Hello,

Our robotics club needs one robot this year for a rescue contest. We have in mind a small wooden wheeled robot that finds a teddy bear by itself, takes hold of it and brings it home. The bear is about 100 mm across and weighs 0.3 kg. It may stay on the floor all the way.

At the start the robot must fit a box 550 mm long, 300 mm wide and 350 mm high, cables included. After that it may spread out. It should weigh less than 4 kg, reach 1 m/s and stop from that speed within 100 mm. The floor is painted board, smooth and dusty, so count on a friction of 0.5 for rubber. Its joints stand up to 2 mm proud. A run lasts 3 minutes, indoors.

Our vision program needs two pictures taken at least 70 mm apart, within a second, while the robot stands still. The lens must be at least 250 mm above the floor. We already have the computer, a Raspberry Pi model B (85 x 56 mm, one camera port), and its 25 x 24 mm camera. We also have two 11.1 V, 2.2 Ah battery packs of 100 x 39 x 25 mm, which must come out for charging.

The rules ask for a standard 22 mm emergency stop button to IEC 60947-5-1, pressed with 40 N. It fits a panel of 6 mm at most, label disc included. It must stop every movement while the computer keeps running, and releasing it must not start anything. Fingers must not reach fast-moving parts.

The builders are hobby woodworkers with a laser cutter. There is no money or time for moulds or press tools, and one person will assemble the robot with hand tools.

Regards,
the club's team leader

## Design

**What stopping in 100 mm asks**

From 1 m/s, 100 mm means 1² / (2 × 0.1) = 5 m/s². The units add up to about 3.2 kg, and wiring may bring that to 3.6 kg, so I size forces for 3.6 kg plus the toy: 3.9 × 5 = 19.5 N at the tyres.

Friction of 0.5 gives at most 0.5 × 9.81 = 4.9 m/s², even with all the weight on driven tyres, and braking leans some of it on the nose. Ballast adds mass as fast as grip, so it gains nothing. Suction adds grip without mass.

**A base that is also a suction chamber**

The base is a 276 mm circle cut flat at 108 mm each side. A felt strip seals it to the floor and encloses about 0.046 m², so 1 kPa gives 46 N. The seal takes 15 N and the front glide 4 N, which leaves 35 + 46 − 15 − 4 = 62 N on the tyres, or 31 N of grip.

The deck is 4 mm plywood and the chamber roof 3 mm. Ribs and bolsters hold them 18 mm apart, and the fan blows into that gap and out through the deck's holes. Soft foam behind the felt follows the floor. Two PTFE glides with 3 mm ramps keep the foam from being crushed.

The 70 mm impeller turns at 15,000 rpm, a rim speed of 55 m/s. Half of 1.2 × 55² is 1.8 kPa; after losses I count on 1.7, enough to throttle back to 1. Bars across the inlet and a cage round the impeller, with gaps of about 9 mm, keep fingers out.

**Two wheels beside the base's centre**

Four wheels would scrub sideways in every turn. Two wheels 3 mm ahead of the base's centre let the robot turn almost on the spot and keep the felt flat.

At 150 rpm a 130 mm wheel runs at 1.02 m/s; a 100 mm wheel would reach only 0.79. Each gear motor gives 0.35 N m for long and 0.9 N m at the controller's limit. That is 5.4 and 13.8 N per wheel, or 28 N for a hard stop.

The wheel stands outboard, which would bend a gearbox shaft. The hub's sleeve therefore runs in two 6801 bearings in an aluminium block. With 31 N at the tyre, 22 mm from the inner bearing's middle and 5 mm between bearings, the outer one carries 31 × 22 / 5 = 136 N. A sideways skid with 15.5 N at the 65 mm radius adds 15.5 × 65 / 5 = 202 N. The bearing is rated for roughly 1 kN standing. Shims of 0 to 2 mm under the blocks set the squeeze of the seal.

Each wheel runs in a plywood guard: a 4 mm cheek glued to the end of the battery box, an arch of two 6 mm layers and a 3 mm cover. The wheel has 2.5 mm of air on either side. Four screws free the cover when a tyre has to be changed.

**Sliding the bear instead of lifting it**

Lifting 0.3 kg at an arm tip 181 mm out takes 0.3 × 9.81 × 0.181 = 0.53 N m. A standard servo holds 0.33 N m for long. Sliding at a friction of 0.5 takes 0.27 N m, so the bear stays on the floor.

Two sheet arms swing out until their tips are about 400 mm apart. Closed on a 100 mm bear whose middle lies 80 mm ahead of the pivots, the rolled-in tips stand about 70 mm apart and hook round it.

At stall, 1 N m puts 5.5 N on a tip. At the bend relief the 1.5 mm sheet is 55.5 mm high, so bending gives 5.5 × 156 / (55.5 × 1.5² / 6) = 41 MPa. 5052-H32 yields at about 190 MPa. The fold's end is stressed more; how much must be worked out before the arms are ordered.

The servos and mast sit on an aluminium angle clamped to a wooden post by two wing nuts, so the whole grabber comes off by hand once its leads are unplugged.

**Two pictures from one camera**

The computer has one camera port, which rules out a fixed pair. The camera therefore slides. Its 35 mm carrier runs between two posts 122 mm apart with 6 mm sleeves, which leaves 122 − 6 − 35 = 81 mm of travel.

A servo turns a cord drum with a working radius of 31 mm. At 350 degrees a second the slide moves at 0.19 m/s and crosses in 0.43 s. The steady pull is 0.33 / 0.031 = 10.6 N. The right cord begins as a rubber band, which keeps both cords taut with 3 N and gives a little when the camera is pulled to the right. The mast puts the lens at 283 mm.

**The stop button and its tower**

Two softwood pillars carry a beam over the fan motor, and a plywood tower stands on it. The button sits on top at 228 mm, in plain reach. The 6 mm roof is recessed to 4 mm round it; with the 1.5 mm disc that makes 5.5 of the 6 mm allowed. Ledges inside the walls take the 40 N, which puts only 0.04 MPa on their glue.

The button's closed contact feeds the coils of two relays, which cut the fan, wheels and servos. A latch keeps them off after release until the start plug is pushed in anew. The computer has its own feed.

**Making one of each**

Most flat pieces are laser-cut plywood, and tabs and slots locate many of them for gluing. The skirts are 2 mm plywood bent hot. The felt is bevelled with a sharp knife. Pillars, post and beam rails are sawn battens.

Metal goes where wood is too soft or inexact: milled motor blocks, turned hubs, folded arms. The wheels are turned acetal. The impeller and inlet ring have shapes that no flat sheet gives, so they are sintered in nylon without a mould. A woodworking club has to order these metal and plastic parts from outside shops.

Motors, servos, guide, bearings, gauge, relays, regulators and fasteners are bought.

**Leads and fuses**

The right pack feeds the fan through 25 A and the logic through 3 A; the left feeds wheels and servos through 10 A. A low-voltage cut-off sits in the logic feed, ahead of its switch. The camera's flat ribbon rises in a loop, which gives it slack for the slide. A silicone tube joins the chamber to a vacuum gauge. Its scale runs to −1 bar, so 1 kPa moves the pointer by only 1% of it, too little to judge the seal by; one for a few kPa must replace it.

**Order of work**

Glue the ribs and bolsters to the chamber roof, then the deck over two dowels that centre the fan on its inlet. Glue on the skirts, then fit impeller, inlet ring and seal from below. Build the drive module with its battery box and wheel guards on the bench, lower it onto its shims and screw it from below. Then come tower, grabber, gauge and wiring. The packs lift out by pull tabs.

**Check against the brief**

- Start box: met. 478 mm long and 266 mm wide; 297 mm high, or about 315 mm with the ribbon's loop. Opened arms spread well past 300 mm.
- Mass under 4 kg: met by estimate, 3.2 to 3.6 kg; to be weighed.
- 1 m/s: not shown yet. At 11.1 V I calculate 1.02 m/s at rated torque, only 2% over. As the packs run lower, the robot may fall short, so each run must start on full packs; even 10 A for 3 minutes takes only 0.5 of 2.2 Ah. The speed at the end of a run is to be timed.
- Stop in 100 mm: 19.5 N needed, 28 N from the motors and 31 N of grip. Load moving to the front glide eats into the grip, and the motors' own rotors, geared 50:1, into the 28 N. Both have to be worked out, then tested.
- 2 mm joints: the glides have ramps, but the front skirt and the felt meet the joint before them. With the nose 1 mm down on its glide, 115 mm ahead of the axle, a skirt that ended 3 mm up would have its edge, 137 mm ahead, only 3 − 137 / 115 = 1.8 mm off the floor and strike the joint. Both skirts therefore end 4 mm up, which leaves 2.8 mm: met by calculation. A square felt edge could catch, so both lower edges of the felt have a bevel 2.4 mm high. That narrows its footing to 7.5 − 2 × 2.4 = 2.7 mm; how it climbs and seals is to be tested.
- Bear: met by calculation, 0.27 of 0.33 N m. Finding it isn't shown: the camera looks level, about 20 degrees down at most, and loses the bear at (283 − 100) / tan 20° = 500 mm. It must be tilted.
- Pictures: spacing and height met by calculation, the time limit not shown yet. The slide crosses 81 mm in 0.43 s at the servo's full speed, with the lens at 283 mm. Starting, settling and two exposures must fit in the other 0.57 s, still to be timed. At either end the 28 mm carriage stands 3.5 mm out of its 102 mm guide, so software must keep to 102 − 28 = 74 mm.
- 3 minutes: met. The fan's limit of 20 A uses 1 Ah of 2.2.
- Computer, camera and packs: all fit, with 86 mm in the computer's bay and 31 mm across the battery box, and the packs come out.
- Stop button: it fits, though its order must still name IEC 60947-5-1, and it cuts the supply of every drive while the computer runs on. Fan and wheels then run down unbraked; how long that takes, and the latch, are to be tested before the first run.
- Fingers: met at the fan and the wheels. Not met at the open arms, whose tips can move at 6.1 × 0.181 = 1.1 m/s: software must slow them, to a speed still to be agreed with the club. The wheels' rims move at 1 m/s and could draw a finger in, so each guard is open only toward the floor. Its cover ends 5 mm above the floor, and the gaps between guard and skirts narrow to about 7 mm or less. The two guards add 266 − 255 = 11 mm of width.
- No moulds or press tools: met; the skirts need only a simple form. Hand assembly: met, with a vice for the pressed pins, bearings and impeller.

Some weak spots stay open. Each arm servo hangs by one ear, whose two bolts, 10 mm apart, take about 5.5 × 216 / 10 = 119 N each at stall. Unless a sum shows that the ear bears this, the bracket must reach the second ear. The arms have no hard stops, and their tips meet at about 8 degrees inward, so software must keep them apart. The camera slides left of the middle line throughout, which the vision program must allow for. The pillar and post screws bite into end grain. Glue backs them at the deck, but the beam is held to the pillars by its two screws alone, so it needs cross nuts there. The packs have no protection board, only fuses and a cut-off at 9.9 V, which stops the drives but not the computer. A pack that the computer went on draining could catch fire on the charger, so the logic feed has a low-voltage cut-off of its own. It opens at 9.6 V, or 3.2 V a cell, though it may switch the computer off in mid-work. Neither cut-off sees a single weak cell, so each balance plug needs a cell alarm, which isn't in the model yet.

design.py (build123d, millimetres) builds the pieces and their assembly, and ends with product, the parts list, where each made piece names the folder of its shop programs. Its other words: bodies: what moves as one, the first standing still; joins: how the copies of a body hold; joints: a tree, each at 0 in the pose drawn; holds_by: the pair that keeps a setting, or hand, or load; stops: copies that meet at the end of a range; couples: gears, screws, belts and cables; rolls: how it runs on the floor; cables: drawn only; order: each copy with the way it comes from, and how far; show: about six seconds of the product at work; along: threaded on before the wire is fixed; yearly: how many are made in a year; spec: the ratings, loads, sizes and flows of such a product; drives: what moves each axis; tools: tool points with their payload. Part 1 of 4:

FILE: design.py
"""A plywood contest robot with two drive wheels, a suction fan, two grabbing arms and a sliding camera."""

from math import cos, radians, sin

from build123d import *


UP, DOWN, FORE, AFT, RIGHT, LEFT = (0, 0, 1), (0, 0, -1), (0, 1, 0), (0, -1, 0), (1, 0, 0), (-1, 0, 0)
SIDES = (-1, 1)  # left, right
ON_FACE = (Align.CENTER, Align.CENTER, Align.MIN)
UNDER_FACE = (Align.CENTER, Align.CENTER, Align.MAX)
ON_EDGE = (Align.CENTER, Align.MIN)
CUT = Mode.SUBTRACT

# Stock and fits
THIN_PLY, PLY, DECK_PLY, THICK_PLY = 2, 3, 4, 6
CLEAR = {2: 2.4, 2.5: 2.9, 3: 3.4, 4: 4.5, 5: 5.5}  # clearance holes by thread
SUNK = {2.5: 6, 3: 6.8}  # countersinks by thread
PILOT = {2.2: 1.6, 2.5: 1.8, 4.2: 3}  # pilot holes in wood by screw
TAB_PLAY = 0.2
NUT = {2: (4, 1.6), 2.5: (5, 2), 3: (5.5, 2.4), 4: (7, 3.2), 5: (8, 4.7)}  # across flats, height
LOCK_NUT_H = 6.2  # M5
PLAIN_M3, WASHER_M3, WASHER_M4 = (3.2, 7, 0.5), (3.2, 9, 0.8), (4.3, 12, 1)  # bore, outside, thickness
SMALL_M4, PLAIN_M5 = (4.3, 8, 0.5), (5.3, 10, 1)
PCB_T, TAPE_T = 1.6, 2

# Base
CORE_R, CORE_HALF = 138, 108  # the round plan and its two flats
FELT_T, FELT_BEVEL, SEAL_W, SEAL_PLAY = 3, 2.4, 8, 0.5  # the bevel climbs joints in the floor
FOAM_T, FRAME_T = 6, 6  # soft backing of the felt, squeezed from 8, and the frame that it is glued to
FRAME_Z = FELT_T + FOAM_T
ROOF_Z = FRAME_Z + FRAME_T
PLENUM_Z = ROOF_Z + PLY
DECK_Z = 40
DECK_UNDER = DECK_Z - DECK_PLY
RIM_Z = DECK_UNDER - DECK_PLY
RIM_W, RIM_LUG = 8, (38, 18)
SKIRT_Z, SKIRT_H, SKIRT_ARC, SKIRT_NOSE = FELT_T + 1, 30, 121, (4, 5)  # clear of joints in the floor; the rear skirt's top corners are cut off, but too little for a finger
SIDE_WALL_L, SIDE_NOTCH_Y, BATTEN_H = 160, 52, 3
PEG_Y, PEG_W, PEG_OUT = 58, 11, 11
SIDE_RIB_L = 164
VENT_D, VENTS = 18, [(81, 80), (57, 103), (30, 116), (58, -29), (29, -46), (0, -52)]  # mirrored to the left
SMALL_VENT_D, SMALL_VENTS = 10, [(81, -74), (58, -61), (45, -74), (80, -48)]
RIB_L, RIB_TAB = 44, 20
RIBS = [((side * x, y), way) for x, y, way in ((77, 30, RIGHT), (14, -32, FORE), (28, -95, FORE)) for side in SIDES]
BOLSTER = (14, 42)
DOWEL_D, DOWEL_HOLE = 6, 6.1  # through chamber roof, bolster and deck: they centre the fan over its inlet
GLIDE_D, GLIDE_FACE, GLIDE_RAMP, GLIDE_RECESS, GLIDE_Y, GLIDE_LUG = 22, 10, 3, 1, 118, 20  # the ramp climbs joints in the floor
GLIDE_GAP = 1
GLIDE_T = FRAME_Z - WASHER_M3[2] - GLIDE_GAP

# Suction fan and gauge
FAN_Y = 47
FAN_D, FAN_L, FAN_BELL, FAN_PCD, FAN_SHAFT = 36, 38, 12, 25, 5
FAN_COLLAR, FAN_FLATS, FAN_SEAT, FAN_SHAFT_OUT = 9, 7, 2.3, 21  # the collar, across its flats, and its face and the tip below the motor
IMPELLER_D, IMPELLER_EYE, IMPELLER_HUB, IMPELLER_WALL, BLADES, BLADE_H, BLADE_SWEEP = 70, 35, 13, 1.5, 8, 9, -50
IMPELLER_Z, IMPELLER_HUB_H, IMPELLER_BORE = 33, 6, 7.95  # its back face; pressed on the bush
BUSH_D, BUSH_NECK, BUSH_BORE, BUSH_SLOT = 8, 13, 5.01, (FAN_FLATS + 0.1, 1.5)
KNURL_PITCH, KNURL_PRESS, KNURL_FROM, KNURL_TO = 0.5, 0.12, 0.5, 4  # DIN 82 RAA on the seat, from the shoulder: it drives the impeller, and the plain end centres it
BUSH_H = DECK_Z - FAN_SEAT - IMPELLER_Z + BUSH_SLOT[1]
INLET_HOLE, INLET_FLANGE, INLET_PCD, INLET_BORE, INLET_T, INLET_RISE = 84, 110, 98, 29, 2, 7
INLET_SCREWS, INLET_PLAY, EYE_GAP = 4, 0.6, 1
GUARD_BARS, GUARD_BAR = 3, (1.2, 3)  # across the inlet
CAGE_BARS, CAGE_BAR, CAGE_RING, CAGE_H = 23, (3.5, 1.6), 2, DECK_UNDER - 0.5 - ROOF_Z  # round the impeller
LEAD_PAD = [(-66, 49), (-42, 28), (-24, 28), (-24, 66), (-66, 66)]
GAUGE_Y, GAUGE_Z, GAUGE_D, GAUGE_BACK, GAUGE_FRONT = -76, 54, 42, 9, 14
GAUGE_STEM, GAUGE_SHOULDER = 9.7, 26  # G1/8
GAUGE_RECESS, DIAL_SCREWS = (38, 26), [(side * 3.5, -10) for side in SIDES]
GAUGE_BLOCK_D, GAUGE_BLOCK_T, GAUGE_TUBE_D, GAUGE_TUBE_BORE, GAUGE_PORT = 28, 9, 13, 9, 5

# Drive module
AXLE_Y, WHEEL_R, TRACK = 3, 65, 244
WHEEL_T, TYRE_CORD, WHEEL_FLANGE_D, WHEEL_STEP_D, WHEEL_STEP = 7, 5, 124, 118, 0.4
HUB_D, HUB_T = 40, 10
SPIGOT_D, SPIGOT_H, DRIVE_PIN_D, DRIVE_PIN_L, DRIVE_PIN_R, DRIVE_PIN_OUT = 14, 4, 3, 10, 14, 3.5
DRIVE_PIN_HOLE, DRIVE_PIN_SEAT, HUB_BORE, HUB_SPIGOT = 2.97, 3.1, 6.02, 13.94  # pressed in the hub, free in the wheel
SET_SCREW_Z = 4.5
BEARING, BEARING_RINGS = (12, 21, 5), (14.9, 15.3)  # 6801, two to a wheel: bore, outside, width; where its rings part
HUB_JOURNAL, HUB_SHOULDER, SEAT_RELIEF = 12.01, 14, (18.5, 1)  # pressed into the inner rings; the outer rings slide into an H7 seat
GEARBOX_X, GEARBOX_D, GEARBOX_L, GEARBOX_PCD, GEARBOX_BOSS, GEARBOX_BOSS_H = 94, 37, 26, 31, 12, 3
MOTOR_D, MOTOR_L, ENCODER_L = 34.5, 36, 12
SHAFT_D, SHAFT_FLAT, SHAFT_FLAT_L, SHAFT_OUT = 6, 5.5, 15, 22  # 6 mm D shaft
BLOCK_W, BLOCK_TOP, BLOCK_END, BLOCK_CHAMFER = 42, 21, 13.5, 2
SEAT_Z = BLOCK_END - 2 * BEARING[2]
BLOCK_COUNTERBORE, BLOCK_THREAD, BLOCK_DRILL = (6, 6.5), 6.5, 8.5
GEARBOX_THREAD = 3  # as far as a screw may enter a 37 mm spur gearbox: the gears run behind its face
GEARBOX_SCREW_L = BLOCK_END - BLOCK_COUNTERBORE[1] + GEARBOX_THREAD
SHIM_T = 1  # under each motor block; exchanged from 0 to 2 until the felt lies on the floor with 15 N
BLOCK_RELIEF_W, BLOCK_RELIEF_H = 12, 10
BLOCK_LOW, BLOCK_BORE, BLOCK_BOSS_HOLE, BLOCK_LEAD_IN = DECK_Z + SHIM_T - WHEEL_R, GEARBOX_D + 0.2, GEARBOX_BOSS + 0.05, 0.5
BOX_SCREW_X, BOX_SCREW_Z, BOX_SCREW_PITCH = 87, 66, 26
BOX_SCREWS = [(side * BOX_SCREW_X + i * BOX_SCREW_PITCH / 2, BOX_SCREW_Z + k * BOX_SCREW_PITCH / 2) for side in SIDES for i in SIDES for k in SIDES]
FOOT_SCREW_X, FOOT_SCREW_PITCH = 90, 28  # driven from below, inside the seal
FOOT_SCREWS = [(side * FOOT_SCREW_X, AXLE_Y + i * FOOT_SCREW_PITCH / 2) for side in SIDES for i in SIDES]
SPARE_X, SPARE_D, SPARE_DEEP = [BOX_SCREW_X + i * BOX_SCREW_PITCH / 2 for i in SIDES], 3.3, 3.5  # the same square of holes in the deck and on each block
DOWELS = [(side * FOOT_SCREW_X, AXLE_Y) for side in SIDES]
HUB_X = TRACK / 2 - WHEEL_T / 2 - HUB_T
HUB_GAP = HUB_X - GEARBOX_X - BLOCK_END
HUB_SLEEVE = HUB_GAP + 2 * BEARING[2] - 0.2
HUB_L, HUB_DEEP, HUB_CHAMFER, LEAD_IN = HUB_T + SPIGOT_H - 0.05, GEARBOX_X + SHAFT_OUT + 0.5 - HUB_X, 0.5, 0.4
REST = (12, 38, 4)  # planed to suit the shims
BOX_L, BOX_DEEP, BOX_H, DRIVER_HOLE = 224, 37, 45, 8
BOX_Z = DECK_Z + REST[2]
BOX_FRONT = AXLE_Y - BLOCK_W / 2
BOX_REAR = BOX_FRONT - BOX_DEEP
BOX_INSIDE = BOX_DEEP - 2 * PLY
BOX_TAB, BOX_TAB_PITCH = 15, 50
TIE_L, TIE_H = 214, 44
BATTERY, BATTERY_X = (100, 25, 39), 56
BATTERY_TOP = BOX_Z + PLY + BATTERY[2]
BATTERY_PAD, BATTERY_PAD_X = (56, 30, 6.4), 38  # squeezed by 0.4, it keeps the pack off the screw heads with 5 N
PULL_TAB, PULL_TAB_X, PULL_TAB_FREE, PULL_TAB_RISE = (15, 30, 0.4), 76, 18, 15  # stuck to each pack, to lift it out for charging
GUARD_X, GUARD_R, GUARD_RIM, GUARD_LOW, COVER_LOW = BOX_L / 2, WHEEL_R + 3, 7, -29, -60  # round each wheel, on the battery box's end; heights from the axle
GUARD_COVER_X = GUARD_X + DECK_PLY + 2 * THICK_PLY
GUARD_SCREWS = [(side * y, z) for y, z in ((GUARD_R + GUARD_RIM / 2, -20), (50.5, 50.5)) for side in SIDES]

# Pillars, beam and tower
TOWER_Y, BEAM_W, BEAM_L = 48, 36, 210
PILLAR_W, PILLAR_H, PILLAR_X, PILLAR_SCREW_X = 27, 42, 90.5, 95
BEAM_Z = DECK_Z + PILLAR_H
TROUGH_Z = BEAM_Z + THICK_PLY
BEAM_BULGE_R, BEAM_BLEND_R, BEAM_VENT = 50, 40, 20
RAIL_T, RAIL_H, BEAM_BLOCK_L = 6, 22, 16
TOWER_L, TOWER_TOP = 150, 190
TOWER_REAR, TOWER_FRONT = TOWER_Y - BEAM_W / 2 - PLY, TOWER_Y + BEAM_W / 2 + PLY
TOWER_BOLT_X, TOWER_BOLT_Z = 62, 101
REAR_WALL_Z = 90
REAR_HOLES = [(-28, 180, 10), (42, 128, 7), (66, 143, 5)]  # x, z, diameter: ways for wires
FRONT_HOLES = [(64, 181, 5), (64, 174, 6), (52, 118, 4), (41, 128, 3), (-8, 119, 12)]
ROOF_HOLE = (44, 2, 4)
LEDGE = (40, 12)  # inside each wall: the roof lies on them where the stop button is struck
UPRIGHT_W, UPRIGHT_H, UPRIGHT_Y, UPRIGHT_TENON = 24, 31, 40, 20
STOP_HOLE, STOP_THREAD, STOP_D, STOP_H, STOP_COLLAR_D, STOP_TRAVEL = 22.3, 22, 40, 38, 27, 4  # 22 mm panel fitting
STOP_DISC_D, STOP_DISC_T = 44, 1.5
STOP_NOTCH, STOP_PANEL, STOP_RECESS = (3.2, 24.1), 4, 30  # IEC 60947-5-1: notch against turning, and 6 at most of panel and disc
STOP_TERMINAL = (15, -39)  # from the button's seat
SWITCH_X, SWITCH_Z, SWITCH_PITCH, SWITCH_WINDOW = -62, 171, 19, (5.5, 10)

# Boards
CONTROL, CONTROL_X, CONTROL_Z, CONTROL_PITCH, CONTROL_SPACER = (74, 50), -3, 155, (67, 43), 12
CONTROL_Y = TOWER_REAR - CONTROL_SPACER
CONTROL_FACE = CONTROL_Y - PCB_T
CONTROL_SCREWS = [(CONTROL_X + i * CONTROL_PITCH[0] / 2, CONTROL_Z + k * CONTROL_PITCH[1] / 2) for i in SIDES for k in SIDES]
PIN_PITCH, PLUG_H, ANGLED_PLUG_L, BOARD_HOLE, WIRE_HOLE = 2.54, 16, 21, 3.2, 1.6
SIDE_PLUG, TOP_PLUG, LOW_PLUG, LAMP_PLUG = (-32.5, 4), (-15, 21.5), (-20, -13), (33, 10)  # on the control board
SUPPLY_PADS = [(33, -2), (33, -9.8)]  # plus, minus
BRIDGE_Y = {-1: 10, 1: -9}  # the wheels' drivers, screwed to the far face of the cooling fin
BRIDGE, BRIDGE_TAB, BRIDGE_LIFT, BRIDGE_HOLE_Z = (10, 4.4, 9.2), (1.3, 15.6), 4.5, 17.3  # TO-220-7
BRIDGE_PITCH, BRIDGE_ROWS = 1.27, (4.5, 8.2)  # its odd and even legs, from the back of the tab
MOTOR_PADS = {side: [(17, y - 3.9), (17, y + 3.9)] for side, y in BRIDGE_Y.items()}  # red, black
COIL_PADS, COIL_HOLE = [(22, -22), (26.2, -22)], 0.9  # the relay coils' plus and minus
SINK_T, SINK_W, SINK_R = 1, 18, 2.5
SINK_PATH = [(-26, -4), (-9, -4), (-9, -22), (-1, -22), (-1, 17), (-12, 17)]  # middle of the strip, on the control board
SINK_FEET = [*[(SINK_PATH[3][0], y, 8) for y in BRIDGE_Y.values()], (-20, SINK_PATH[0][1], 3.5)]  # x, y, length: soldered to ground copper
SINK_LIFT, SINK_PIN, SINK_HOLE = 1, (1.5, 2.6), 2  # clear of the tracks between its feet; each foot has a pin through the board
FIN, FIN_T, FIN_Y, SINK_SCREW_V = (44, 21), 3, -2, 3
FIN_FACE = SINK_PATH[3][0] + SINK_T / 2 + FIN_T
SERVO_BOARD, SERVO_BOARD_X, SERVO_BOARD_Y, SERVO_BOARD_SPACER = (62, 24), -12, 84, 6
SERVO_BOARD_HOLES = [(-18, -6), (18, -6)]
SERVO_BOARD_Z = TROUGH_Z + SERVO_BOARD_SPACER
SERVO_PLUGS, PULSE_PLUG = [(-8, 7), (5, 7), (24, 7)], (-22, 7)  # left arm, camera, right arm; pulses in
SERVO_PADS = [(-27, -1), (-27, -6.4)]  # plus, minus
CHEEK, CHEEK_T, CHEEK_TAB = (29, 15), THIN_PLY, 8
CHEEK_X = [SERVO_BOARD_X + side * (SERVO_BOARD[0] / 2 + 1.5) for side in SIDES]
RING_X, RING_R, RING_LOBE_R, RING_LOBE_W, RING_SLOT_R, RING_LED_R, RING_LEDS = -46, 26, 32, 28, 28, 19, 12
RING_PLUG_R, RING_PLUG = 23.6, (9, 11, TAPE_T)
PI, PI_X, PI_Z, PI_SPACER, PI_HOLES = (85, 56), -9, 160.5, 3, [(17, 10), (-37.5, -15.5)]  # Raspberry Pi model B
PI_ETHERNET, PI_USB, PI_VIDEO, PI_CARD = (18, 16, 13.5), (-4.5, 13.5, 15.5), (-6, 8.3, 7), (-1, 24)  # middle, width, height
PI_Y = TOWER_FRONT + PI_SPACER
BAY_L, BAY_DEEP, BAY_H, BAY_Z, BAY_TAB, BAY_TAB_PITCH = 90, 23, 56, 130, 10, 36
BAY_STEP = (5, 12)
ESC, ESC_AT, ESC_TILT = (12, 72, 27), (-82, 38, 136), -10
STRAP_T, STRAP_W, STRAP_H, STRAP_FOOT, STRAP_R, STRAP_CORNER = 1, 21, 63, 14, 1, 2
STRAP_X = ESC_AT[0] - ESC[0] / 2  # its inner face
RELAY, RELAY_TAB, RELAY_BLADE, RELAY_BLADE_R = (26, 28, 28), 7, 10, 8.5
SERVO_REGULATOR, SERVO_REGULATOR_AT = (32, 20, 7), (-57, 6)
LOGIC_REGULATOR, LOGIC_REGULATOR_AT = (30, 20, 7), (-35, 150)
LOGIC_BREAKER, LOGIC_BREAKER_X = (15, BEAM_W, 7), 83  # the logic feed's low-voltage cut-off, across the beam's rails
SERIAL_X, SERIAL_Z, RADIO_X, RADIO_Z = 50, 166, 55, 160

# Plugs and parts that hang in the harness
POWER_PLUG, POWER_PLUGS, POLE_PITCH = (22, 8, 16), [(-14, -49, 89.5), (12, -36, 91)], 7.2
BALANCE_PLUG, BALANCE_PLUGS = (8, 12, 5), [(-42, -19, 112), (-27, -27, 105)]
TRIMMER_AT, START_PLUG_AT = (-58, -6, 130), (88, -4, 146)
BULLET_D, BULLET_L = 5.5, 22
FAN_BULLETS = [((-71, 89, 76), (6, -8, -7)), ((-76, 83, 80), (6, -7, -8)), ((-65, 88, 79), (6, -8, -7))]  # end, direction
FEED_BULLETS = [((105, -7, 108), (0, 10, 6)), ((99, -18, 95), (0, 10, 8))]
LOGIC_FUSE = ((105, -28, 92), (0, 10, 8))  # sleeved like a bullet, ahead of the red one
FUSE_HOLDER, FUSE_X, FUSE_Z = (24, 11, 16), 42, 80  # in the leads from the two plugs, stuck to the battery box
FUSE_Y = BOX_FRONT + FUSE_HOLDER[1] / 2
BLADE_FUSE, FUSE_BLADE, FUSE_SUNK = (10.9, 3.8, 8.8), (2.8, 0.8, 7.5), 4  # MINI blade fuse to ISO 8820-3

# Grabber
POST_W, POST_T, POST_SCREW_X, POST_SCREW_Y, POST_PILOT = 40, 21, 10, 129, 27
BRACKET_L, BRACKET_LEG, BRACKET_Y, BRACKET_Z = 110, 40, 143, 91
BRACKET_T = CLAMP_T = 3
POST_H = BRACKET_Z - BRACKET_T - DECK_Z
POST_REAR = BRACKET_Y - BRACKET_T - POST_T
CLAMP, CLAMP_BOLT_X, CLAMP_BOLT_Z, CLAMP_Z, BOLT_SQUARE = (94, 39), 32, 64, 42, 5
SQUARE_HOLE = 5.6  # DIN 603 M5: the neck is 4.52 to 5.48
SERVO_L, SERVO_W, SERVO_EARS, SERVO_EAR_T, SERVO_PITCH, SERVO_AXIS = 40.4, 20, 54.5, 2.5, (49.5, 10), 10.1  # standard servo
SERVO_UP, SERVO_DOWN, SERVO_BOSS, SPLINE_D, SPLINE_TEETH, SPLINE_TOP = 10, 26.7, 1.6, 5.9, 25, 15.4
SERVO_RIB = (1.5, 2)
SERVO_MID = SERVO_AXIS - SERVO_L / 2
SERVO_CASE_SCREWS = [(SERVO_MID + i * 17.7, k * 7.6) for i in SIDES for k in SIDES]
HORN_TOP, HORN_T, HORN_REACH, HORN_HOLE_R, DISC_HORN_D = 16.6, 2, 23, 19, 35
ARM_X, ARM_Y = 39, 157
SERVO_SPACER_H = 4  # two hexagons with a plain bore: the bolt is driven from below while a blade beside the case holds its nut
ARM_SERVO_Z = BRACKET_Z + 2 * SERVO_SPACER_H + SERVO_EAR_T
ARM_TAB_Z = ARM_SERVO_Z - HORN_TOP
SERVO_BOLTS = [(side * ARM_X + i * SERVO_PITCH[1] / 2, ARM_Y + SERVO_MID - SERVO_PITCH[0] / 2) for side in SIDES for i in SIDES]
ARM_T = 1.5
ARM_H, ARM_STEP, ARM_OFFSET, ARM_TAB_W, ARM_FOLD_R = 70, 9, 6, 5, 1.5
ARM_HEEL, ARM_TAB_L, ARM_RELIEF, ARM_STRAIGHT, ARM_ROLL_R, ARM_ROLL, ARM_TIP, ARM_CORNER = 7, 23.5, 2, 142, 42, 45, 12, 3
ARM_OPEN = {-1: 9, 1: 13}
ARM_IN, ARM_OUT = 20, 70  # closing together, the tips meet at about 8 in

# Mast and camera head
PROTRACTOR_T = 2
PROTRACTOR_W, PROTRACTOR_R, PROTRACTOR_BACK = 50, 75, 8
TICK_STEP, TICK_SPAN, TICK_L, TICK_DEEP, TICK_W = 2, 18, (3, 6), 0.3, 0.15
PIVOT_Y = 112
MAST_W, MAST_DEEP, MAST_T, MAST_H, MAST_Y = 25, 15, 2, 140, 145
MAST_Z = BRACKET_Z + PROTRACTOR_T
MAST_WINDOW, MAST_WINDOW_R, MAST_WINDOW_Z, MAST_STEP, MAST_STEP_Z = (32, 18), 3.5, 205, 3.5, 213
MAST_SCREWS_Z = (182, 227)
FOOT = (20.8, 39, 16)
ROD_Z, ROD_L, ROD_IN, ROD_THREAD = 100.5, 55, 10, 11.5
HEAD_X, PLATE, PLATE_Z = -58, (142, 81), 177
PLATE_FRONT = MAST_Y + PLY
DRUM_Z, DRUM_D, DRUM_CORE_D, DRUM_HOLE, DRUM_SCREW_R, CORD_D = 196, 68, 61, 6.5, 14, 1
DRUM_Y = MAST_Y - SERVO_EAR_T + HORN_TOP
DRUM_SERVO_SCREWS = [(HEAD_X + SERVO_MID + i * SERVO_PITCH[0] / 2, DRUM_Z - i * SERVO_PITCH[1] / 2) for i in SIDES]
GUIDE_L, GUIDE_W, GUIDE_H, GUIDE_WALL, GUIDE_Z, GUIDE_PITCH = 102, 27, 9.5, 1.5, 244.5, 60  # 27 mm low-profile guide
PACKER_T, PACKER_W = 12, 25
GUIDE_Y = PLATE_FRONT + PACKER_T
CARRIAGE_L, CARRIAGE_TOP, STUD_PITCH, STUD_L, STUD_IN = 28, 10, 21, 14, 4
CORD_BUSH = (3.2, 5, 1.5)  # on each stud, behind the carrier: a cord is tied round it
CORD_POST_PITCH, CORD_POST_Z, SLEEVE_D, SLEEVE_WALL, SLEEVE_L, SLEEVE_Y = 122, 240, 6, 0.8, 15, 162.5
CORD_POSTS = [HEAD_X + side * CORD_POST_PITCH / 2 for side in SIDES]
CARRIER, CARRIER_Z, CARRIER_HOLE = (35, 65), 232, 6
CARRIER_T = 4
CARRIER_SPARE = [(i * 10.5, z, d) for i in SIDES for z, d in ((235.5, 2), (256, 3))]
CARRIAGE_Y = GUIDE_Y + CARRIAGE_TOP
CARRIER_Y = CARRIAGE_Y + CORD_BUSH[2]
LENS_Z, LENS_W, CAMERA, CAMERA_T, CAMERA_PITCH = 283, 8.5, (25, 24), 1, (21, 12.5)  # Raspberry Pi camera
CAMERA_SPACER, LENS_H = (2.2, 4, 2), 6  # room for the sensor's plug on the lens side
CAMERA_SCREWS = [(i * CAMERA_PITCH[0] / 2, -k * CAMERA_PITCH[1]) for i in SIDES for k in (0, 1)]
SLIDE_HALF = (CORD_POST_PITCH - SLEEVE_D - CARRIER[0]) / 2
SLIDE_AT = 19
CAMERA_X = HEAD_X + SLIDE_AT
CORD_R = (DRUM_CORE_D + CORD_D) / 2
CORD_PER_DEGREE = radians(CORD_R)


def at(point, up=UP, along=None):
    """The place whose z points up and whose x points along."""
    return Plane(point, x_dir=along or (FORE if up in (LEFT, RIGHT) else RIGHT), z_dir=up).location


def on_axle(side, x):
    """A place on the axle, z outward and y up."""
    return at((side * x, AXLE_Y, WHEEL_R), (side, 0, 0), (0, side, 0))


def mirrored(points):
    return sorted({(side * x, y) for x, y in points for side in SIDES})


def polar(r, angle):
    return r * cos(radians(angle)), r * sin(radians(angle))


def holes(d, points):
    """Round holes in the open sketch."""
    with Locations(*points):
        Circle(d / 2, mode=CUT)


def slots(length, width, points):
    """Slots for tabs of that size in the open sketch."""
    with Locations(*points):
        Rectangle(length + TAB_PLAY, width + TAB_PLAY, mode=CUT)


def block(x0, x1, y0, y1, z0, z1, mode=Mode.ADD):
    """A box between those planes in the open part."""
    with Locations(((x0 + x1) / 2, (y0 + y1) / 2, (z0 + z1) / 2)):
        Box(abs(x1 - x0), abs(y1 - y0), abs(z1 - z0), mode=mode)


def drilled(d, depth, *places):
    """Blind holes along -z of each place in the open part, with the drill's point."""
    with Locations(*places):
        Cylinder(d / 2, depth, align=UNDER_FACE, mode=CUT)
        with Locations((0, 0, -depth)):
            Cone(0, d / 2, 0.3 * d, align=UNDER_FACE, mode=CUT)


def turned(*points, mode=Mode.ADD):
    """The outline (radius, z) revolved about z in the open part."""
    with BuildSketch(Plane.XZ) as section:
        Polygon(*points, align=None)
    revolve(section.sketch, Axis.Z, mode=mode)


# ---- Base


def base_plan(inset=0):
    with BuildSketch() as plan:
        Circle(CORE_R - inset)
        Rectangle(2 * (CORE_HALF - inset), 2 * CORE_R, mode=Mode.INTERSECT)
    return plan.sketch


def make_deck():
    with BuildPart() as deck:
        with BuildSketch():
            add(base_plan())
            holes(VENT_D, mirrored(VENTS))
            holes(SMALL_VENT_D, mirrored(SMALL_VENTS))
            holes(CLEAR[4], FOOT_SCREWS + mirrored([(PILLAR_SCREW_X, TOWER_Y), (POST_SCREW_X, POST_SCREW_Y)]))
            holes(DOWEL_HOLE, DOWELS)
            holes(CLEAR[4], mirrored([(x, AXLE_Y + i * BOX_SCREW_PITCH / 2) for x in SPARE_X for i in SIDES]))
            with Locations((0, FAN_Y)):
                Circle(BUSH_NECK / 2 + 1, mode=CUT)
                with PolarLocations(FAN_PCD / 2, 4):
                    Circle(CLEAR[3] / 2, mode=CUT)
            with Locations((0, GAUGE_Y - (GAUGE_FRONT - GAUGE_BACK) / 2)):
                RectangleRounded(*GAUGE_RECESS, 4, mode=CUT)
        extrude(amount=DECK_PLY)
    return deck.part


def make_deck_rim():
    with BuildPart() as rim:
        with BuildSketch():
            add(base_plan())
            add(base_plan(RIM_W), mode=CUT)
            with Locations((0, POST_SCREW_Y - 3)):
                RectangleRounded(*RIM_LUG, 3)  # under the front post
            holes(CLEAR[4], mirrored([(POST_SCREW_X, POST_SCREW_Y)]))
        extrude(amount=DECK_PLY)
    return rim.part


def inlet_holes():
    Circle(INLET_HOLE / 2, mode=CUT)
    with PolarLocations(INLET_PCD / 2, INLET_SCREWS, 45):
        Circle(PILOT[2.2] / 2, mode=CUT)


def make_inlet_doubler():  # gives the inlet ring's screws their depth
    with BuildPart() as doubler:
        with BuildSketch():
            Circle(INLET_FLANGE / 2 + 1)
            inlet_holes()
        extrude(amount=PLY)
    return doubler.part


def make_chamber_roof():
    with BuildPart() as roof:
        with BuildSketch():
            add(base_plan())
            with GridLocations(2 * CORE_HALF, 2 * PEG_Y, 2, 2):
                RectangleRounded(2 * PEG_OUT, PEG_W, 1.5)  # pegs, glued in the side walls' notches
            with Locations((0, FAN_Y)):
                inlet_holes()
            holes(GAUGE_PORT, [(0, GAUGE_Y)])
            holes(CLEAR[4], FOOT_SCREWS)
            holes(DOWEL_HOLE, DOWELS)
            slots(RIB_TAB, DECK_PLY, [p for p, way in RIBS if way == RIGHT])
            slots(DECK_PLY, RIB_TAB, [p for p, way in RIBS if way == FORE])
        extrude(amount=PLY)
    return roof.part


def make_seal_frame():
    with BuildPart() as frame:
        with BuildSketch():
            add(base_plan())
            add(base_plan(SEAL_W), mode=CUT)
            with GridLocations(0, 2 * (GLIDE_Y + 2), 1, 2):
                RectangleRounded(GLIDE_LUG, GLIDE_LUG + 4, 4)
        extrude(amount=FRAME_T)
        with Locations((0, -GLIDE_Y, FRAME_T), (0, GLIDE_Y, FRAME_T)):
            Hole(PILOT[2.5] / 2)
    return frame.part


def seal_strip(thick):
    with BuildPart() as strip:
        with BuildSketch():
            add(base_plan(SEAL_PLAY))
            add(base_plan(SEAL_W), mode=CUT)
        extrude(amount=thick)
    return strip.part


def felt_plan(inset, spread):
    """The base's plan, as thick as the felt; its bevel narrows it by spread toward the floor."""
    r, flat = CORE_R - inset, CORE_HALF - inset
    with BuildPart() as plan:
        turned((0, 0), (r - spread, 0), (r, FELT_BEVEL), (r, FELT_T), (0, FELT_T))
        with BuildSketch(Plane.XZ.offset(-CORE_R)):
            Polygon((spread - flat, 0), (flat - spread, 0), (flat, FELT_BEVEL), (flat, FELT_T), (-flat, FELT_T), (-flat, FELT_BEVEL), align=None)
        extrude(amount=2 * CORE_R, mode=Mode.INTERSECT)
    return plan.part


def make_felt_seal():
    with BuildPart() as felt:
        add(felt_plan(SEAL_PLAY, FELT_BEVEL))
        add(felt_plan(SEAL_W, -FELT_BEVEL), mode=CUT)
    return felt.part


def make_seal_foam():  # soft foam of 2.5 kPa in an airtight skin, its ends butted and glued: it takes 15 N and leaves the rest to the tyres
    return seal_strip(FOAM_T)


def make_glide():
    with BuildPart() as glide:
        turned((0, 0), (GLIDE_D / 2, 0), (GLIDE_D / 2, GLIDE_T - GLIDE_RAMP), (GLIDE_FACE / 2, GLIDE_T), (0, GLIDE_T))
        with Locations((0, 0, GLIDE_T)):
            Hole(SUNK[2.5] / 2, GLIDE_RECESS)
        with Locations((0, 0, GLIDE_T - GLIDE_RECESS)):
            CounterSinkHole(CLEAR[2.5] / 2, SUNK[2.5] / 2, counter_sink_angle=90)
    return glide.part


def make_rib():
    with BuildPart() as rib:
        with BuildSketch():
            Rectangle(RIB_L, DECK_UNDER - PLENUM_Z, align=ON_EDGE)
            Rectangle(RIB_TAB, 2 * PLY)
        extrude(amount=DECK_PLY)
    return rib.part


def make_side_rib():
    with BuildPart() as rib:
        with BuildSketch():
            Rectangle(SIDE_RIB_L, RIM_Z - PLENUM_Z, align=ON_EDGE)
        extrude(amount=DECK_PLY)
    return rib.part


def make_bolster():  # carries the drive module's screws between the two skins
    with BuildPart() as bolster:
        with BuildSketch():
            Rectangle(*BOLSTER)
            holes(CLEAR[5], [(0, i * FOOT_SCREW_PITCH / 2) for i in SIDES])  # wide, as it may turn a little on its dowel
            Circle(DOWEL_HOLE / 2, mode=CUT)
        extrude(amount=DECK_UNDER - PLENUM_Z)
    return bolster.part


def make_gauge_block():
    with BuildPart() as seat:
        with BuildSketch():
            Circle(GAUGE_BLOCK_D / 2)
            Circle(GAUGE_TUBE_D / 2, mode=CUT)
        extrude(amount=GAUGE_BLOCK_T)
    return seat.part


def make_side_wall():
    with BuildPart() as wall:
        with BuildSketch():
            Rectangle(SIDE_WALL_L, ROOF_Z - FELT_T, align=ON_EDGE)
            Rectangle(2 * SIDE_NOTCH_Y, SKIRT_H - BATTEN_H, align=ON_EDGE)
        extrude(amount=DECK_PLY)
    return wall.part


def make_side_batten():
    with BuildPart() as batten:
        Box(DECK_PLY, SIDE_WALL_L, BATTEN_H, align=UNDER_FACE)
    return batten.part


def make_front_skirt():
    with BuildPart() as skirt:
        with BuildSketch(Plane.XZ.rotated((0, 0, 90 - SKIRT_ARC / 2))):
            with Locations((CORE_R, 0)):
                Rectangle(THIN_PLY, SKIRT_H, align=Align.MIN)
        revolve(axis=Axis.Z, revolution_arc=SKIRT_ARC)
    return skirt.part


def make_rear_skirt():
    long, high = SKIRT_NOSE
    with BuildPart() as skirt:
        add(make_front_skirt())
        for side in SIDES:
            radial = polar(1, 90 - side * SKIRT_ARC / 2)
            with BuildSketch(Plane((CORE_R * radial[0], CORE_R * radial[1], SKIRT_H), x_dir=(-radial[1], radial[0], 0), z_dir=(*radial, 0))):
                Polygon((-side * long, -2 * high), (side * 2 * long, high), (-side * long, high), align=None)
            extrude(amount=2 * THIN_PLY, both=True, mode=CUT)
    return skirt.part


def make_lead_pad():
    with BuildPart() as pad:
        with BuildSketch():
            Polygon(*[(x - LEAD_PAD[0][0], y - LEAD_PAD[0][1]) for x, y in LEAD_PAD], align=None)
        extrude(amount=DECK_PLY)
    return pad.part


def make_impeller():
    """Closed radial wheel with backward-curved blades, 1.7 kPa at 15,000 rpm and throttled to hold 1; the back face is z = 0 and the eye looks along z."""
    rim, eye, shroud = IMPELLER_D / 2, IMPELLER_EYE / 2, IMPELLER_WALL + BLADE_H
    with BuildPart() as impeller:
        turned((0, 0), (rim, 0), (rim, IMPELLER_WALL), (eye - 5, IMPELLER_WALL), (IMPELLER_HUB / 2, IMPELLER_HUB_H), (0, IMPELLER_HUB_H))
        with BuildSketch(Plane.XY.offset(IMPELLER_WALL)):
            with PolarLocations(0, BLADES):
                SlotArc(Edge.make_three_point_arc(polar(eye + 1, 0), polar((eye + rim) / 2, 0.6 * BLADE_SWEEP), polar(rim - 1, BLADE_SWEEP)), IMPELLER_WALL)
        extrude(amount=BLADE_H)
        turned((eye, shroud), (rim, shroud), (rim, shroud + IMPELLER_WALL), (eye + 3, shroud + IMPELLER_WALL), (eye + IMPELLER_WALL, shroud + 3), (eye, shroud + 3))
        Cylinder(IMPELLER_BORE / 2, IMPELLER_HUB_H, align=ON_FACE, mode=CUT)
    return impeller.part


def make_impeller_bush():
    """Centres the impeller on the shaft and takes the nut's clamp; the shoulder is z = 0."""
    bore, seat, neck = BUSH_BORE / 2, BUSH_D / 2, BUSH_NECK / 2
    with BuildPart() as bush:
        turned((bore, -BUSH_H), (neck, -BUSH_H), (neck, 0), (seat, 0), (seat, IMPELLER_HUB_H - LEAD_IN), (seat - LEAD_IN, IMPELLER_HUB_H), (bore, IMPELLER_HUB_H))
        with Locations((0, 0, -BUSH_H)):
            Box(BUSH_NECK + 2, *BUSH_SLOT, align=ON_FACE, mode=CUT)  # the flats of the shaft's collar drive it
        with Locations((0, 0, BUSH_SLOT[1] - BUSH_H)):
            Cone(bore + LEAD_IN, bore, LEAD_IN, align=ON_FACE, mode=CUT)
    return bush.part


def make_inlet_ring():
    bore, spigot = INLET_BORE / 2, (INLET_HOLE - INLET_PLAY) / 2
    inside, lip = spigot - CAGE_BAR[0], IMPELLER_EYE / 2 - EYE_GAP
    with BuildPart() as ring:
        turned((bore, -INLET_T), (INLET_FLANGE / 2, -INLET_T), (INLET_FLANGE / 2, 0), (spigot, 0), (spigot, 2 * PLY), (inside, 2 * PLY), (inside, 0), (lip + 1.5, 0), (lip, 1.5), (lip, INLET_RISE), (bore, INLET_RISE))
        fillet(ring.edges().group_by(Axis.Z)[0].sort_by(SortBy.RADIUS)[0], 3)  # bell mouth
        with BuildSketch():
            with PolarLocations(0, GUARD_BARS, angular_range=180):
                Rectangle(INLET_BORE + 1.5, GUARD_BAR[0])  # finger guard
        extrude(amount=GUARD_BAR[1])
        with BuildSketch(Plane.XY.offset(2 * PLY)):
            with PolarLocations((inside + spigot) / 2, CAGE_BARS):
                Rectangle(CAGE_BAR[0] - 0.4, CAGE_BAR[1])  # cage against a finger through the deck's vents
        extrude(amount=CAGE_H - CAGE_RING - 2 * PLY)
        turned((inside, CAGE_H - CAGE_RING), (spigot, CAGE_H - CAGE_RING), (spigot, CAGE_H - 0.6), (spigot - 0.6, CAGE_H), (inside, CAGE_H))
        with PolarLocations(INLET_PCD / 2, INLET_SCREWS, 45):
            Hole(CLEAR[2] / 2 + 0.1)
    return ring.part


# ---- Drive module


def make_motor_block():
    """The gearbox's face lies on z = 0, the axle is z, and y is up."""
    with BuildPart() as mount:
        with BuildSketch(Plane.XY.offset(-GEARBOX_L)) as outline:
            with Locations((0, BLOCK_LOW)):
                Rectangle(BLOCK_W, BLOCK_TOP - BLOCK_LOW, align=ON_EDGE)
            chamfer(outline.vertices().group_by(Axis.Y)[-1], BLOCK_CHAMFER)
        extrude(amount=GEARBOX_L + BLOCK_END)
        Cylinder(BLOCK_BORE / 2, GEARBOX_L, align=UNDER_FACE, mode=CUT)
        with Locations((0, 0, -GEARBOX_L)):
            Cone(BLOCK_BORE / 2 + BLOCK_LEAD_IN, BLOCK_BORE / 2, BLOCK_LEAD_IN, align=ON_FACE, mode=CUT)
        with Locations((0, 0, BLOCK_END)):
            Hole(BLOCK_BOSS_HOLE / 2)
            Hole(BEARING[1] / 2, BLOCK_END - SEAT_Z)
            Hole(SEAT_RELIEF[0] / 2, BLOCK_END - SEAT_Z + SEAT_RELIEF[1])
            Cone(BEARING[1] / 2, BEARING[1] / 2 + BLOCK_LEAD_IN, BLOCK_LEAD_IN, align=UNDER_FACE, mode=CUT)
            with PolarLocations(GEARBOX_PCD / 2, 6):
                CounterBoreHole(CLEAR[3] / 2, BLOCK_COUNTERBORE[0] / 2, BLOCK_COUNTERBORE[1], BLOCK_END)
        with Locations((0, BLOCK_TOP, BOX_SCREW_X - GEARBOX_X)):
            Box(BLOCK_W, 2 * BLOCK_RELIEF_H, BLOCK_RELIEF_W, mode=CUT)
        for point, way, depth in block_threads():
            with Locations(at(point, way)):
                Cylinder(4 / 2, depth, align=ON_FACE, mode=CUT)
            if depth == BLOCK_THREAD:
                drilled(3.3, BLOCK_DRILL, at(point, (-way[0], 0, 0)))
        drilled(SPARE_D, SPARE_DEEP, *[at(point, FORE) for point in block_spares()])
    return mount.part


def block_spares():
    return [(i * BOX_SCREW_PITCH / 2, BLOCK_TOP, x - GEARBOX_X) for x in SPARE_X for i in SIDES]


def block_threads():
    """Mouth, direction and depth of the motor block's M4 threads; they run into the bore, or are blind in the end wall."""
    walls = [((i * BLOCK_W / 2, z - WHEEL_R, x - GEARBOX_X), (-i, 0, 0), 13 if x < GEARBOX_X else BLOCK_THREAD) for i in SIDES for x, z in BOX_SCREWS if x > 0]
    return walls + [((i * FOOT_SCREW_PITCH / 2, BLOCK_LOW, FOOT_SCREW_X - GEARBOX_X), FORE, 15) for i in SIDES]


def make_module_shim():
    """The gearbox's face is x = 0, and the axle lies over x."""
    with BuildPart() as shim:
        with BuildSketch():
            with Locations(((BLOCK_END - GEARBOX_L) / 2, 0)):
                RectangleRounded(GEARBOX_L + BLOCK_END, BLOCK_W, 1.5)
            holes(CLEAR[4], [(FOOT_SCREW_X - GEARBOX_X, i * FOOT_SCREW_PITCH / 2) for i in SIDES])
        extrude(amount=SHIM_T)
    return shim.part


def make_hub():
    """Its sleeve runs in the motor block's two bearings, so the gearbox's shaft brings only the torque."""
    bore, journal, spigot, rim, c = HUB_BORE / 2, HUB_JOURNAL / 2, HUB_SPIGOT / 2, HUB_D / 2, HUB_CHAMFER
    with BuildPart() as hub:
        turned((bore + LEAD_IN, -HUB_SLEEVE), (journal - c, -HUB_SLEEVE), (journal, c - HUB_SLEEVE), (journal, -HUB_GAP), (HUB_SHOULDER / 2, -HUB_GAP), (HUB_SHOULDER / 2, 0),
               (rim - c, 0), (rim, c), (rim, HUB_T - c), (rim - c, HUB_T), (spigot, HUB_T), (spigot, HUB_L - c), (spigot - c, HUB_L),
               (3 / 2, HUB_L), (3 / 2, HUB_DEEP), (bore, HUB_DEEP), (bore, LEAD_IN - HUB_SLEEVE))
        with Locations((0, 0, HUB_T)):
            with PolarLocations(DRIVE_PIN_R, 2):
                Hole(DRIVE_PIN_HOLE / 2)
        with Locations(at((0, 0, SET_SCREW_Z), FORE)):
            Cylinder(4 / 2, HUB_D / 2, align=ON_FACE, mode=CUT)  # M4 set screw on the shaft's flat
            with Locations((0, 0, HUB_D / 4)):
                Cylinder(CLEAR[4] / 2, HUB_D / 2, align=ON_FACE, mode=CUT)
    return hub.part


def make_wheel():
    with BuildPart() as wheel:
        turned((0, SPIGOT_H), (SPIGOT_D / 2, SPIGOT_H), (SPIGOT_D / 2, LEAD_IN), (SPIGOT_D / 2 + LEAD_IN, 0), (WHEEL_FLANGE_D / 2, 0),
               (WHEEL_FLANGE_D / 2, WHEEL_T - WHEEL_STEP), (WHEEL_STEP_D / 2 + WHEEL_STEP, WHEEL_T - WHEEL_STEP), (WHEEL_STEP_D / 2, WHEEL_T), (0, WHEEL_T))
        with Locations((0, 0, WHEEL_T / 2)):
            Torus(WHEEL_R - TYRE_CORD / 2, TYRE_CORD / 2, mode=CUT)  # the tyre's groove
        with Locations((0, 0, WHEEL_T)):
            CounterSinkHole(CLEAR[3] / 2, SUNK[3] / 2, counter_sink_angle=90)
        drilled(DRIVE_PIN_SEAT, SPIGOT_H, *[at((i * DRIVE_PIN_R, 0, 0), DOWN) for i in SIDES])
    return wheel.part


def make_tie_plate():
    with BuildPart() as plate:
        with BuildSketch():
            Rectangle(TIE_L, TIE_H, align=ON_EDGE)
            holes(CLEAR[4], [(x, z - DECK_Z - 1) for x, z in BOX_SCREWS])
        extrude(amount=PLY)
    return plate.part


def make_box_front_wall():
    with BuildPart() as wall:
        with BuildSketch():
            Rectangle(BOX_L, BOX_H, align=ON_EDGE)
            holes(CLEAR[4], [(x, z - BOX_Z) for x, z in BOX_SCREWS])
            slots(BOX_TAB, 2 * PLY - TAB_PLAY, [(i * BOX_TAB_PITCH, 0) for i in (-1, 0, 1)])
            slots(2 * PLY - TAB_PLAY, BOX_TAB, [(side * BOX_L / 2, BOX_H / 2) for side in SIDES])
        extrude(amount=PLY)
    return wall.part


def make_box_rear_wall():
    with BuildPart() as wall:
        with BuildSketch():
            Rectangle(BOX_L, BOX_H, align=ON_EDGE)
            holes(DRIVER_HOLE, [(x, z - BOX_Z) for x, z in BOX_SCREWS])  # a key reaches the front wall's screws
        extrude(amount=PLY)
    return wall.part


def make_box_floor():
    with BuildPart() as floor:
        with BuildSketch():
            Rectangle(BOX_L - 2 * PLY, BOX_INSIDE, align=ON_EDGE)
            with Locations(*[(i * BOX_TAB_PITCH, BOX_INSIDE) for i in (-1, 0, 1)]):
                Rectangle(BOX_TAB, 2 * PLY)
        extrude(amount=PLY)
    return floor.part


def make_box_end():
    with BuildPart() as end:
        with BuildSketch():
            Rectangle(BOX_INSIDE, BOX_H, align=Align.MIN)
            with Locations((BOX_INSIDE, BOX_H / 2)):
                Rectangle(2 * PLY, BOX_TAB)
        extrude(amount=PLY)
    return end.part


def make_module_rest():
    with BuildPart() as rest:
        Box(*REST, align=ON_FACE)
    return rest.part


def arched(r, low):
    """A round top about the axle with straight sides, cut off at low."""
    with BuildSketch() as outline:
        with Locations((0, -WHEEL_R)):
            SlotCenterToCenter(2 * WHEEL_R, 2 * r, rotation=90)
        with Locations((0, low)):
            Rectangle(4 * r, 4 * r, align=ON_EDGE, mode=Mode.INTERSECT)
    return outline.sketch


def make_guard_cheek():
    with BuildPart() as cheek:
        with BuildSketch():
            add(arched(GUARD_R + GUARD_RIM, GUARD_LOW))
            add(arched(HUB_D / 2 + 1.5, 2 * GUARD_LOW), mode=CUT)  # it drops over the hub
        extrude(amount=DECK_PLY)
    return cheek.part


def make_guard_arch():
    with BuildPart() as arch:
        with BuildSketch():
            add(arched(GUARD_R + GUARD_RIM, GUARD_LOW))
            add(arched(GUARD_R, 2 * GUARD_LOW), mode=CUT)
            holes(PILOT[2.2], GUARD_SCREWS)
        extrude(amount=THICK_PLY)
    return arch.part


def make_guard_cover():
    with BuildPart() as cover:
        with BuildSketch():
            add(arched(GUARD_R + GUARD_RIM, COVER_LOW))
            holes(CLEAR[2] + 0.2, GUARD_SCREWS)
        extrude(amount=PLY)
    return cover.part


# ---- Pillars, beam and tower


def make_pillar():
    with BuildPart() as pillar:
        with BuildSketch():
            Rectangle(PILLAR_W, BEAM_W)
            holes(PILOT[4.2], [(PILLAR_SCREW_X - PILLAR_X, 0)])
        extrude(amount=PILLAR_H)
    return pillar.part


def make_beam_base():
    with BuildPart() as base:
        with BuildSketch() as plan:
            with Locations((0, FAN_Y - TOWER_Y)):
                Circle(BEAM_BULGE_R)
            split(bisect_by=Plane.XZ, keep=Keep.BOTTOM)
            Rectangle(BEAM_L, BEAM_W)
            fillet([v for v in plan.vertices() if abs(v.Y - BEAM_W / 2) < 0.01 and abs(v.X) < BEAM_BULGE_R], BEAM_BLEND_R)
            holes(BEAM_VENT, [(0, FAN_Y - TOWER_Y)])  # cooling air for the fan motor
            holes(CLEAR[4], mirrored([(PILLAR_SCREW_X, 0)]))
            holes(CLEAR[3], [(SERVO_BOARD_X + x, SERVO_BOARD_Y + y - TOWER_Y) for x, y in SERVO_BOARD_HOLES])
        extrude(amount=THICK_PLY)
    return base.part


def make_beam_rail():
    with BuildPart() as rail:
        with BuildSketch():
            Rectangle(BEAM_L, RAIL_H, align=ON_EDGE)
            holes(CLEAR[4], mirrored([(TOWER_BOLT_X, TOWER_BOLT_Z - TROUGH_Z)]))
        extrude(amount=RAIL_T)
    return rail.part


def make_beam_block():
    with BuildPart() as spacer:
        with BuildSketch():
            Rectangle(BEAM_BLOCK_L, RAIL_H, align=ON_EDGE)
            holes(CLEAR[4], [(0, TOWER_BOLT_Z - TROUGH_Z)])
        extrude(amount=BEAM_W - 2 * RAIL_T)
    return spacer.part


def make_tower_rear_wall():
    with BuildPart() as wall:
        with BuildSketch():
            Rectangle(TOWER_L, TOWER_TOP - REAR_WALL_Z, align=ON_EDGE)
            with Locations((0, -REAR_WALL_Z)):
                holes(CLEAR[4], mirrored([(TOWER_BOLT_X, TOWER_BOLT_Z)]))
                holes(CLEAR[3], CONTROL_SCREWS)
                holes(CLEAR[2], [(SWITCH_X, SWITCH_Z + k * SWITCH_PITCH / 2) for k in SIDES])
                for x, z, d in REAR_HOLES:
                    holes(d, [(x, z)])
                with Locations((SWITCH_X, SWITCH_Z)):
                    Rectangle(*SWITCH_WINDOW, mode=CUT)
        extrude(amount=PLY)
    return wall.part


def make_tower_front_wall():
    with BuildPart() as wall:
        with BuildSketch():
            Rectangle(TOWER_L, TOWER_TOP - TROUGH_Z, align=ON_EDGE)
            with Locations((0, -TROUGH_Z)):
                holes(CLEAR[4], mirrored([(TOWER_BOLT_X, TOWER_BOLT_Z)]))
                holes(CLEAR[2.5], [(PI_X - x, PI_Z + z) for x, z in PI_HOLES])
                for x, z, d in FRONT_HOLES:
                    holes(d, [(x, z)])
                slots(BAY_TAB, THIN_PLY, [(PI_X + i * BAY_TAB_PITCH / 2, BAY_Z + THIN_PLY / 2) for i in SIDES])
                slots(THIN_PLY, BAY_TAB, [(PI_X + i * (BAY_L - THIN_PLY) / 2, BAY_Z + THIN_PLY + (BAY_H + k * BAY_TAB_PITCH) / 2) for i in SIDES for k in SIDES])
                slots(CHEEK_T, CHEEK_TAB, [(x, SERVO_BOARD_Z + CHEEK[1] / 2) for x in CHEEK_X])
        extrude(amount=PLY)
    return wall.part

def stop_cut_out():
    """The button's hole and its notch in the open sketch."""
    Circle(STOP_HOLE / 2, mode=CUT)
    Rectangle(STOP_NOTCH[1] - STOP_HOLE / 2, STOP_NOTCH[0], align=(Align.MIN, Align.CENTER), mode=CUT)


def make_tower_roof():
    with BuildPart() as roof:
        with BuildSketch():
            Rectangle(TOWER_L, BEAM_W)
            stop_cut_out()
            holes(ROOF_HOLE[2], [ROOF_HOLE[:2]])
            slots(2 * DECK_PLY - TAB_PLAY, UPRIGHT_TENON, [(TOWER_L / 2, UPRIGHT_Y - TOWER_Y)])
        extrude(amount=THICK_PLY)
        Cylinder(STOP_RECESS / 2, THICK_PLY - STOP_PANEL, align=ON_FACE, mode=CUT)
    return roof.part


def make_roof_ledge():
    with BuildPart() as ledge:
        Box(*LEDGE, PLY, align=(Align.CENTER, Align.MAX, Align.MIN))
    return ledge.part


def make_upright():
    with BuildPart() as upright:
        with BuildSketch() as outline:
            Rectangle(UPRIGHT_W, UPRIGHT_H, align=ON_EDGE)
            fillet(outline.vertices().group_by(Axis.Y)[-1], 3)
            Rectangle(UPRIGHT_TENON, 2 * THICK_PLY)
        extrude(amount=DECK_PLY)
    return upright.part


def make_bay_floor():
    with BuildPart() as floor:
        with BuildSketch():
            Rectangle(BAY_L, BAY_DEEP, align=ON_EDGE)
            with GridLocations(BAY_TAB_PITCH, 0, 2, 1):
                Rectangle(BAY_TAB, 2 * PLY)
            holes(PI_VIDEO[1] + 0.5, [(-PI_VIDEO[0], PI_SPACER + PCB_T + PI_VIDEO[2])])
        extrude(amount=THIN_PLY)
    return floor.part


def bay_end():
    with BuildSketch() as end:
        Rectangle(BAY_DEEP, BAY_H, align=Align.MIN)
        with Locations(*[(0, (BAY_H + k * BAY_TAB_PITCH) / 2) for k in SIDES]):
            Rectangle(2 * PLY, BAY_TAB)
    return end.sketch


def make_bay_right_end():
    with BuildPart() as end:
        with BuildSketch():
            add(bay_end())
            for middle, wide, high in (PI_ETHERNET, PI_USB):
                slots(high + 0.3, wide + 0.3, [(PI_SPACER + PCB_T + high / 2, PI_Z + middle - BAY_Z - THIN_PLY)])
        extrude(amount=THIN_PLY)
    return end.part


def make_bay_left_end():
    with BuildPart() as end:
        with BuildSketch():
            add(bay_end())
            with Locations((BAY_DEEP, BAY_H)):
                Rectangle(2 * BAY_STEP[0], 2 * BAY_STEP[1], mode=CUT)
            slots(2 * PI_SPACER, PI_CARD[1] + 0.3, [(0, PI_Z + PI_CARD[0] - BAY_Z - THIN_PLY)])
            with Locations((PI_SPACER + 3.5, BAY_H - 8)):
                SlotOverall(9, 4, rotation=90, mode=CUT)  # at the power socket
        extrude(amount=THIN_PLY)
    return end.part


def make_tray_cheek():
    long, high = CHEEK
    with BuildPart() as cheek:
        with BuildSketch():
            Polygon((0, 0), (long, 0), (long, 3), (long - 9, high), (0, high), align=None)
            with Locations((0, high / 2)):
                Rectangle(2 * PLY, CHEEK_TAB)
        extrude(amount=CHEEK_T)
    return cheek.part


def make_controller_strap():
    """The upright's inner face is x = 0, the foot lies on z = 0."""
    with BuildPart() as strap:
        with BuildSketch(Plane.XZ) as section:
            Polygon((0, 0), (0, STRAP_H), (-STRAP_T, STRAP_H), (-STRAP_T, STRAP_T), (-STRAP_FOOT, STRAP_T), (-STRAP_FOOT, 0), align=None)
            fillet(section.vertices().sort_by_distance((-STRAP_T, STRAP_T, 0))[0], STRAP_R)
            fillet(section.vertices().sort_by_distance((0, 0, 0))[0], STRAP_R + STRAP_T)
        extrude(amount=STRAP_W / 2, both=True)
        fillet(strap.edges().filter_by(Axis.X).group_by(Axis.Z)[-1], STRAP_CORNER)
        with Locations((-PILLAR_SCREW_X - STRAP_X, 0, STRAP_T)):
            Hole(CLEAR[4] / 2)
    return strap.part


def make_control_board():
    with BuildPart() as board:
        with BuildSketch():
            Rectangle(*CONTROL)
            with GridLocations(*CONTROL_PITCH, 2, 2):
                Circle(BOARD_HOLE / 2, mode=CUT)
            holes(WIRE_HOLE, SUPPLY_PADS + MOTOR_PADS[-1] + MOTOR_PADS[1])
            holes(COIL_HOLE, COIL_PADS)
            holes(SINK_HOLE, [(x, y) for x, y, long in SINK_FEET])
        extrude(amount=PCB_T)
    return board.part


def make_heat_sink():
    with BuildPart() as sink:
        with BuildSketch(Plane.XY.offset(SINK_LIFT)):
            with BuildLine():
                FilletPolyline(*SINK_PATH, radius=SINK_R)
            trace(line_width=SINK_T)
        extrude(amount=SINK_W - SINK_LIFT)
        for x, y, long in SINK_FEET:
            with Locations(at((x, y, 0), UP, FORE if x == SINK_PATH[3][0] else RIGHT)):
                Box(long, SINK_T, SINK_LIFT, align=ON_FACE)
                Box(SINK_PIN[0], SINK_T, SINK_PIN[1], align=UNDER_FACE)
        with Locations(at((SINK_PATH[3][0], SINK_SCREW_V, SINK_W / 2), RIGHT)):
            Cylinder(CLEAR[3] / 2, 2 * SINK_T, mode=CUT)
    return sink.part


def make_cooling_fin():
    with BuildPart() as fin:
        with BuildSketch() as outline:
            Rectangle(*FIN, align=ON_EDGE)
            fillet(outline.vertices(), 1.5)
        extrude(amount=FIN_T)
        with Locations([(y - FIN_Y, z - SINK_LIFT, FIN_T) for y, z in ((SINK_SCREW_V, SINK_W / 2), *[(y, BRIDGE_HOLE_Z) for y in BRIDGE_Y.values()])]):
            Hole(3 / 2)
    return fin.part


def make_servo_board():
    with BuildPart() as board:
        with BuildSketch():
            Rectangle(*SERVO_BOARD)
            holes(BOARD_HOLE, SERVO_BOARD_HOLES)
            holes(WIRE_HOLE, SERVO_PADS)
        extrude(amount=PCB_T)
    return board.part


def make_led_board():
    with BuildPart() as board:
        with BuildSketch() as outline:
            Circle(RING_LOBE_R)
            Rectangle(RING_LOBE_W, 2 * RING_LOBE_R, mode=Mode.INTERSECT)
            Circle(RING_R)
            fillet([v for v in outline.vertices() if abs(abs(v.X) - RING_LOBE_W / 2) < 0.01], 3.5)
            with PolarLocations(0, 2):
                SlotArc(Edge.make_three_point_arc(*[polar(RING_SLOT_R, a) for a in (72, 90, 108)]), 2, mode=CUT)
        extrude(amount=PCB_T)
    return board.part


# ---- Grabber


def make_front_post():
    with BuildPart() as post:
        Box(POST_W, POST_T, POST_H, align=(Align.CENTER, Align.MIN, Align.MIN))
        drilled(PILOT[4.2], POST_PILOT, *[at((side * POST_SCREW_X, POST_SCREW_Y - POST_REAR, 0), DOWN) for side in SIDES])
    return post.part


def make_bracket():
    """An angle whose outer corner is the x axis; y points aft and z down."""
    with BuildPart() as bracket:
        with BuildSketch(Plane.YZ):
            Rectangle(BRACKET_LEG, BRACKET_T, align=Align.MIN)
            Rectangle(BRACKET_T, BRACKET_LEG, align=Align.MIN)
        extrude(amount=BRACKET_L / 2, both=True)
        with Locations(*[(x, BRACKET_Y - y, BRACKET_T) for x, y in SERVO_BOLTS]):
            Hole(CLEAR[4] / 2, BRACKET_T)
        with Locations((0, BRACKET_Y - PIVOT_Y, BRACKET_T)):
            Hole(CLEAR[5] / 2, BRACKET_T)
        with Locations(*[(side * CLAMP_BOLT_X, 0, BRACKET_Z - CLAMP_BOLT_Z) for side in SIDES]):
            Box(SQUARE_HOLE, 2 * BRACKET_T, SQUARE_HOLE, mode=CUT)  # for the carriage bolts' necks
    return bracket.part


def make_clamp_plate():
    with BuildPart() as plate:
        with BuildSketch() as outline:
            Rectangle(*CLAMP, align=ON_EDGE)
            fillet(outline.vertices(), 1.5)
            holes(CLEAR[5], mirrored([(CLAMP_BOLT_X, CLAMP_BOLT_Z - CLAMP_Z)]))
        extrude(amount=CLAMP_T)
    return plate.part
